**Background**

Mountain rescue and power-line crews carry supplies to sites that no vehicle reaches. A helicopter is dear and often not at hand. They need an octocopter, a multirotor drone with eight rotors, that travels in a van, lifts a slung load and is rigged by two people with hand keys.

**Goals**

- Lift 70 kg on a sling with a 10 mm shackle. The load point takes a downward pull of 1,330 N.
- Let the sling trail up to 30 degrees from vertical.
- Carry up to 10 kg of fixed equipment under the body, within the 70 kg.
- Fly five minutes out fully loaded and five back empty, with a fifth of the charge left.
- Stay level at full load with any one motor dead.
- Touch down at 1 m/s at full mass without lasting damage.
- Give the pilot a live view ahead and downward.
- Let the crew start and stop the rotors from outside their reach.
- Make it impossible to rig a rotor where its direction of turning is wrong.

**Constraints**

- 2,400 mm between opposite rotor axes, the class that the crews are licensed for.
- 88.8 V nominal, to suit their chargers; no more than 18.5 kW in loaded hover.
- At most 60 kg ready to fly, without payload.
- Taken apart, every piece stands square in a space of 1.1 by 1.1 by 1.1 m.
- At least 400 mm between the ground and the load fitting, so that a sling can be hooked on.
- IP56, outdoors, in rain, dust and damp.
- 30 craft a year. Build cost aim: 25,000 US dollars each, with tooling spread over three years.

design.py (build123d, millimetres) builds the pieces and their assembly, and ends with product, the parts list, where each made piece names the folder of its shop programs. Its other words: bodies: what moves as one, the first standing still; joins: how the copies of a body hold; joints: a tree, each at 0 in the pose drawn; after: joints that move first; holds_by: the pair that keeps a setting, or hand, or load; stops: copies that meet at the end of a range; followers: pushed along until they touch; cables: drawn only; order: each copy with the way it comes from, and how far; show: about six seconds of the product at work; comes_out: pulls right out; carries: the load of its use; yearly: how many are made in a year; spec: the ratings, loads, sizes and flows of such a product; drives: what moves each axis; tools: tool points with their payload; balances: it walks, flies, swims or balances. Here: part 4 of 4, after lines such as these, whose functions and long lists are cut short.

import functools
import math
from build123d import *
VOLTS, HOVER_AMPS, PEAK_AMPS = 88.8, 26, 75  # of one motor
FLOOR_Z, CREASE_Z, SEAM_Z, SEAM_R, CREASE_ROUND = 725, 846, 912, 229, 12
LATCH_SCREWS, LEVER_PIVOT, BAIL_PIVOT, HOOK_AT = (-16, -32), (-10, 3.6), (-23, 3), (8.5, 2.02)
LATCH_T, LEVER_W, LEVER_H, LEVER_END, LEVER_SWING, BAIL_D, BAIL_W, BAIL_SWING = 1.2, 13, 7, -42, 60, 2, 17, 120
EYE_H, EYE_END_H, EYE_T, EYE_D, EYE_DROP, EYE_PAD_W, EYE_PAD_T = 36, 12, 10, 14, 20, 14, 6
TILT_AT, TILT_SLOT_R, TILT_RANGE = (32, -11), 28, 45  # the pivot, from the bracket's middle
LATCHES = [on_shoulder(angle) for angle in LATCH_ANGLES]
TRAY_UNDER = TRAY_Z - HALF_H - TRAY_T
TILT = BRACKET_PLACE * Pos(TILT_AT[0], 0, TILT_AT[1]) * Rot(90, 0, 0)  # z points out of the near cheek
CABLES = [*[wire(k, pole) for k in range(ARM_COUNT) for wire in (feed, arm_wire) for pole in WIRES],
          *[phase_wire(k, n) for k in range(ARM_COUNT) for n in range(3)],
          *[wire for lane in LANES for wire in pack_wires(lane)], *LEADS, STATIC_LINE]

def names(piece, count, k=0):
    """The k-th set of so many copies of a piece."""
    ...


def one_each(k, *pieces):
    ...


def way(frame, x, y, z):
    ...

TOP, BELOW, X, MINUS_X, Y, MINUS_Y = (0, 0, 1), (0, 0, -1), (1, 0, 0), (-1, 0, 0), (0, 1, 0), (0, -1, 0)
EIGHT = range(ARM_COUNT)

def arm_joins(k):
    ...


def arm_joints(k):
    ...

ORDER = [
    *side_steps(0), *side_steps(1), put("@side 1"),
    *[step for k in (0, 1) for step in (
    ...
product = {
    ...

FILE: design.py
    "joins": [
        *[join for k in EIGHT for join in arm_joins(k)], ["Body-1", "Lid gasket-1", "glue"],
        *[[damper, other, "glue"] for damper in names("Damper", 4) for other in ("Deck-1", "Flight controller-1")], ["Receiver-1", "Deck-1", "glue"], ["Stop receiver-1", "Deck-1", "glue"],
        *[["Power board-1", other, "solder"] for other in (*names("Feed terminal", 16), *names("Pack socket", 4))],
        *[[pad, "Pack floor-1", "glue"] for pad in names("Pack pad", 4)], *[[strap, f"Strap buckle-{k + 1}", "sew"] for k in (0, 1) for strap in names("Pack strap", 2, k)],
        # The floor's backing plate and the pillars' feet are bedded in adhesive sealant, which closes their holes
        *[["Body-1", other, "glue"] for other in ("Pack floor-1", *names("Pillar", 8))],
        # So are the latches, the keepers and their rivets
        *[join for k in range(4) for join in (["Body-1", f"Latch-{k + 1}", "glue"], ["Lid-1", f"Latch keeper-{k + 1}", "glue"])],
        *[["Lid-1", rivet, "glue"] for rivet in names("Keeper rivet", 8)],
        # A pack's plug is held by its sprung contacts and pulled by hand
        *[[*one_each(k, "Pack socket", "Pack plug"), "press"] for k in range(4)],
        ["Mast foot-1", "Body-1", "glue"], ["Mast-1", "Mast foot-1", "glue"], ["Mast head-1", "Mast-1", "glue"], ["Satellite receiver-1", "Mast head-1", "glue"],
        *[join for k in range(4) for join in ([*one_each(k, "Leg socket", "Leg"), "glue"], [*one_each(k, "Foot", "Leg"), "clamp"], [*one_each(k, "Tee", "Leg"), "clamp"], [f"Tee-{k + 1}", f"Tray rung-{k // 2 + 1}", "clamp"],
                                              [f"Skid sleeve-{k + 1}", f"Skid-{k // 2 + 1}", "press"], [f"Tie end-{k + 1}", f"Tie-{k // 2 + 1}", "glue"])],
        *[join for k in (0, 1) for join in ([f"Tee-{5 + k}", f"Tray rung-{k + 1}", "clamp"], [f"Tee-{5 + k}", "Tray spine-1", "clamp"], [f"Tee-{7 + k}", f"Tray rung-{k + 1}", "clamp"],
                                            [f"Tee-{9 + k}", f"Skid-{k + 1}", "clamp"], [f"Tie sleeve-{k + 1}", f"Tie-{k + 1}", "glue"])],
        *[[half, tube_name, "clamp"] for k, tube_name in enumerate(["Tray rung-1"] * 2 + ["Tray rung-2"] * 2 + ["Tray spine-1"] * 3) for half in names("Clamp half", 2, k)],
    ],
    "joints": [
        *[joint for k in EIGHT for joint in arm_joints(k)],
        *[joint for k, latch in enumerate(LATCHES) for joint in (
            {"name": f"lever {k + 1}", "type": "hinge", "on": "frame", "moves": f"lever {k + 1}", "at": tuple((latch * Pos(0, *LEVER_PIVOT)).position), "axis": way(latch, *MINUS_X),
             "range": [0, LEVER_SWING], "holds_by": one_each(k, "Latch bail", "Latch keeper")},
            {"name": f"bail {k + 1}", "type": "hinge", "on": f"lever {k + 1}", "moves": f"bail {k + 1}", "at": tuple((latch * Pos(0, *BAIL_PIVOT)).position), "axis": way(latch, *X),
             "range": [0, BAIL_SWING]})],
        # Shut, the four levers draw the lid onto its gasket; once they are raised and the bails swung back, a hand lifts it off
        {"name": "lid", "type": "slide", "on": "frame", "moves": "lid", "at": [0, 0, SEAM_Z], "axis": TOP, "range": [0, 60], "comes_out": True, "holds_by": "hand",
         "after": {f"{part} {k + 1}": swing for part, swing in (("lever", LEVER_SWING), ("bail", BAIL_SWING)) for k in range(4)}},
        {"name": "camera tilt", "type": "hinge", "on": "frame", "moves": "camera", "at": tuple(TILT.position), "axis": MINUS_Y, "range": [0, TILT_RANGE], "holds_by": ["Tilt washer-2", "Camera cheek-1"]},
    ],
    "stops": [*[{"joint": "camera tilt", "at": angle, "between": ["Camera cheek-1", "Tilt screw-2"]} for angle in (0, TILT_RANGE)],
              *[{"joint": f"lever {k + 1}", "at": 0, "between": one_each(k, "Latch lever", "Latch")} for k in range(4)]],
    "followers": [{"joint": f"bail {k + 1}", "between": [*one_each(k, "Latch bail", "Latch keeper"), "Lid-1"], "toward": -1} for k in range(4)],
    "drives": [{"joint": f"rotor {k + 1}", "by": one_each(k, "Stator", "Magnet set"), "rated": 9, "peak": 12, "speed": 26400, "brake": False} for k in EIGHT],
    "tools": [{"on": "Load eye-1", "at": [0, 0, TRAY_UNDER - EYE_DROP], "payload_kg": 70}],
    "balances": True,
    "cables": CABLES,
    "order": ORDER,
    "show": [{"move": {f"rotor {k + 1}": turn * (1 if k % 2 else -1) for k in EIGHT}, "seconds": seconds, "steady": True} for turn, seconds in ((180, 1.5), (1800, 3.5), (1980, 1))],
    "carries": [{"on": ["Load eye-1"], "newtons": 687}],
    "spec": {"grams": 46000, "volts": VOLTS, "watts": 18500, "ip": 56, "loads": [{"on": "Propeller clamp-1", "newtons": 285, "way": TOP}, {"on": "Load eye-1", "newtons": 1330, "way": BELOW}]},
}
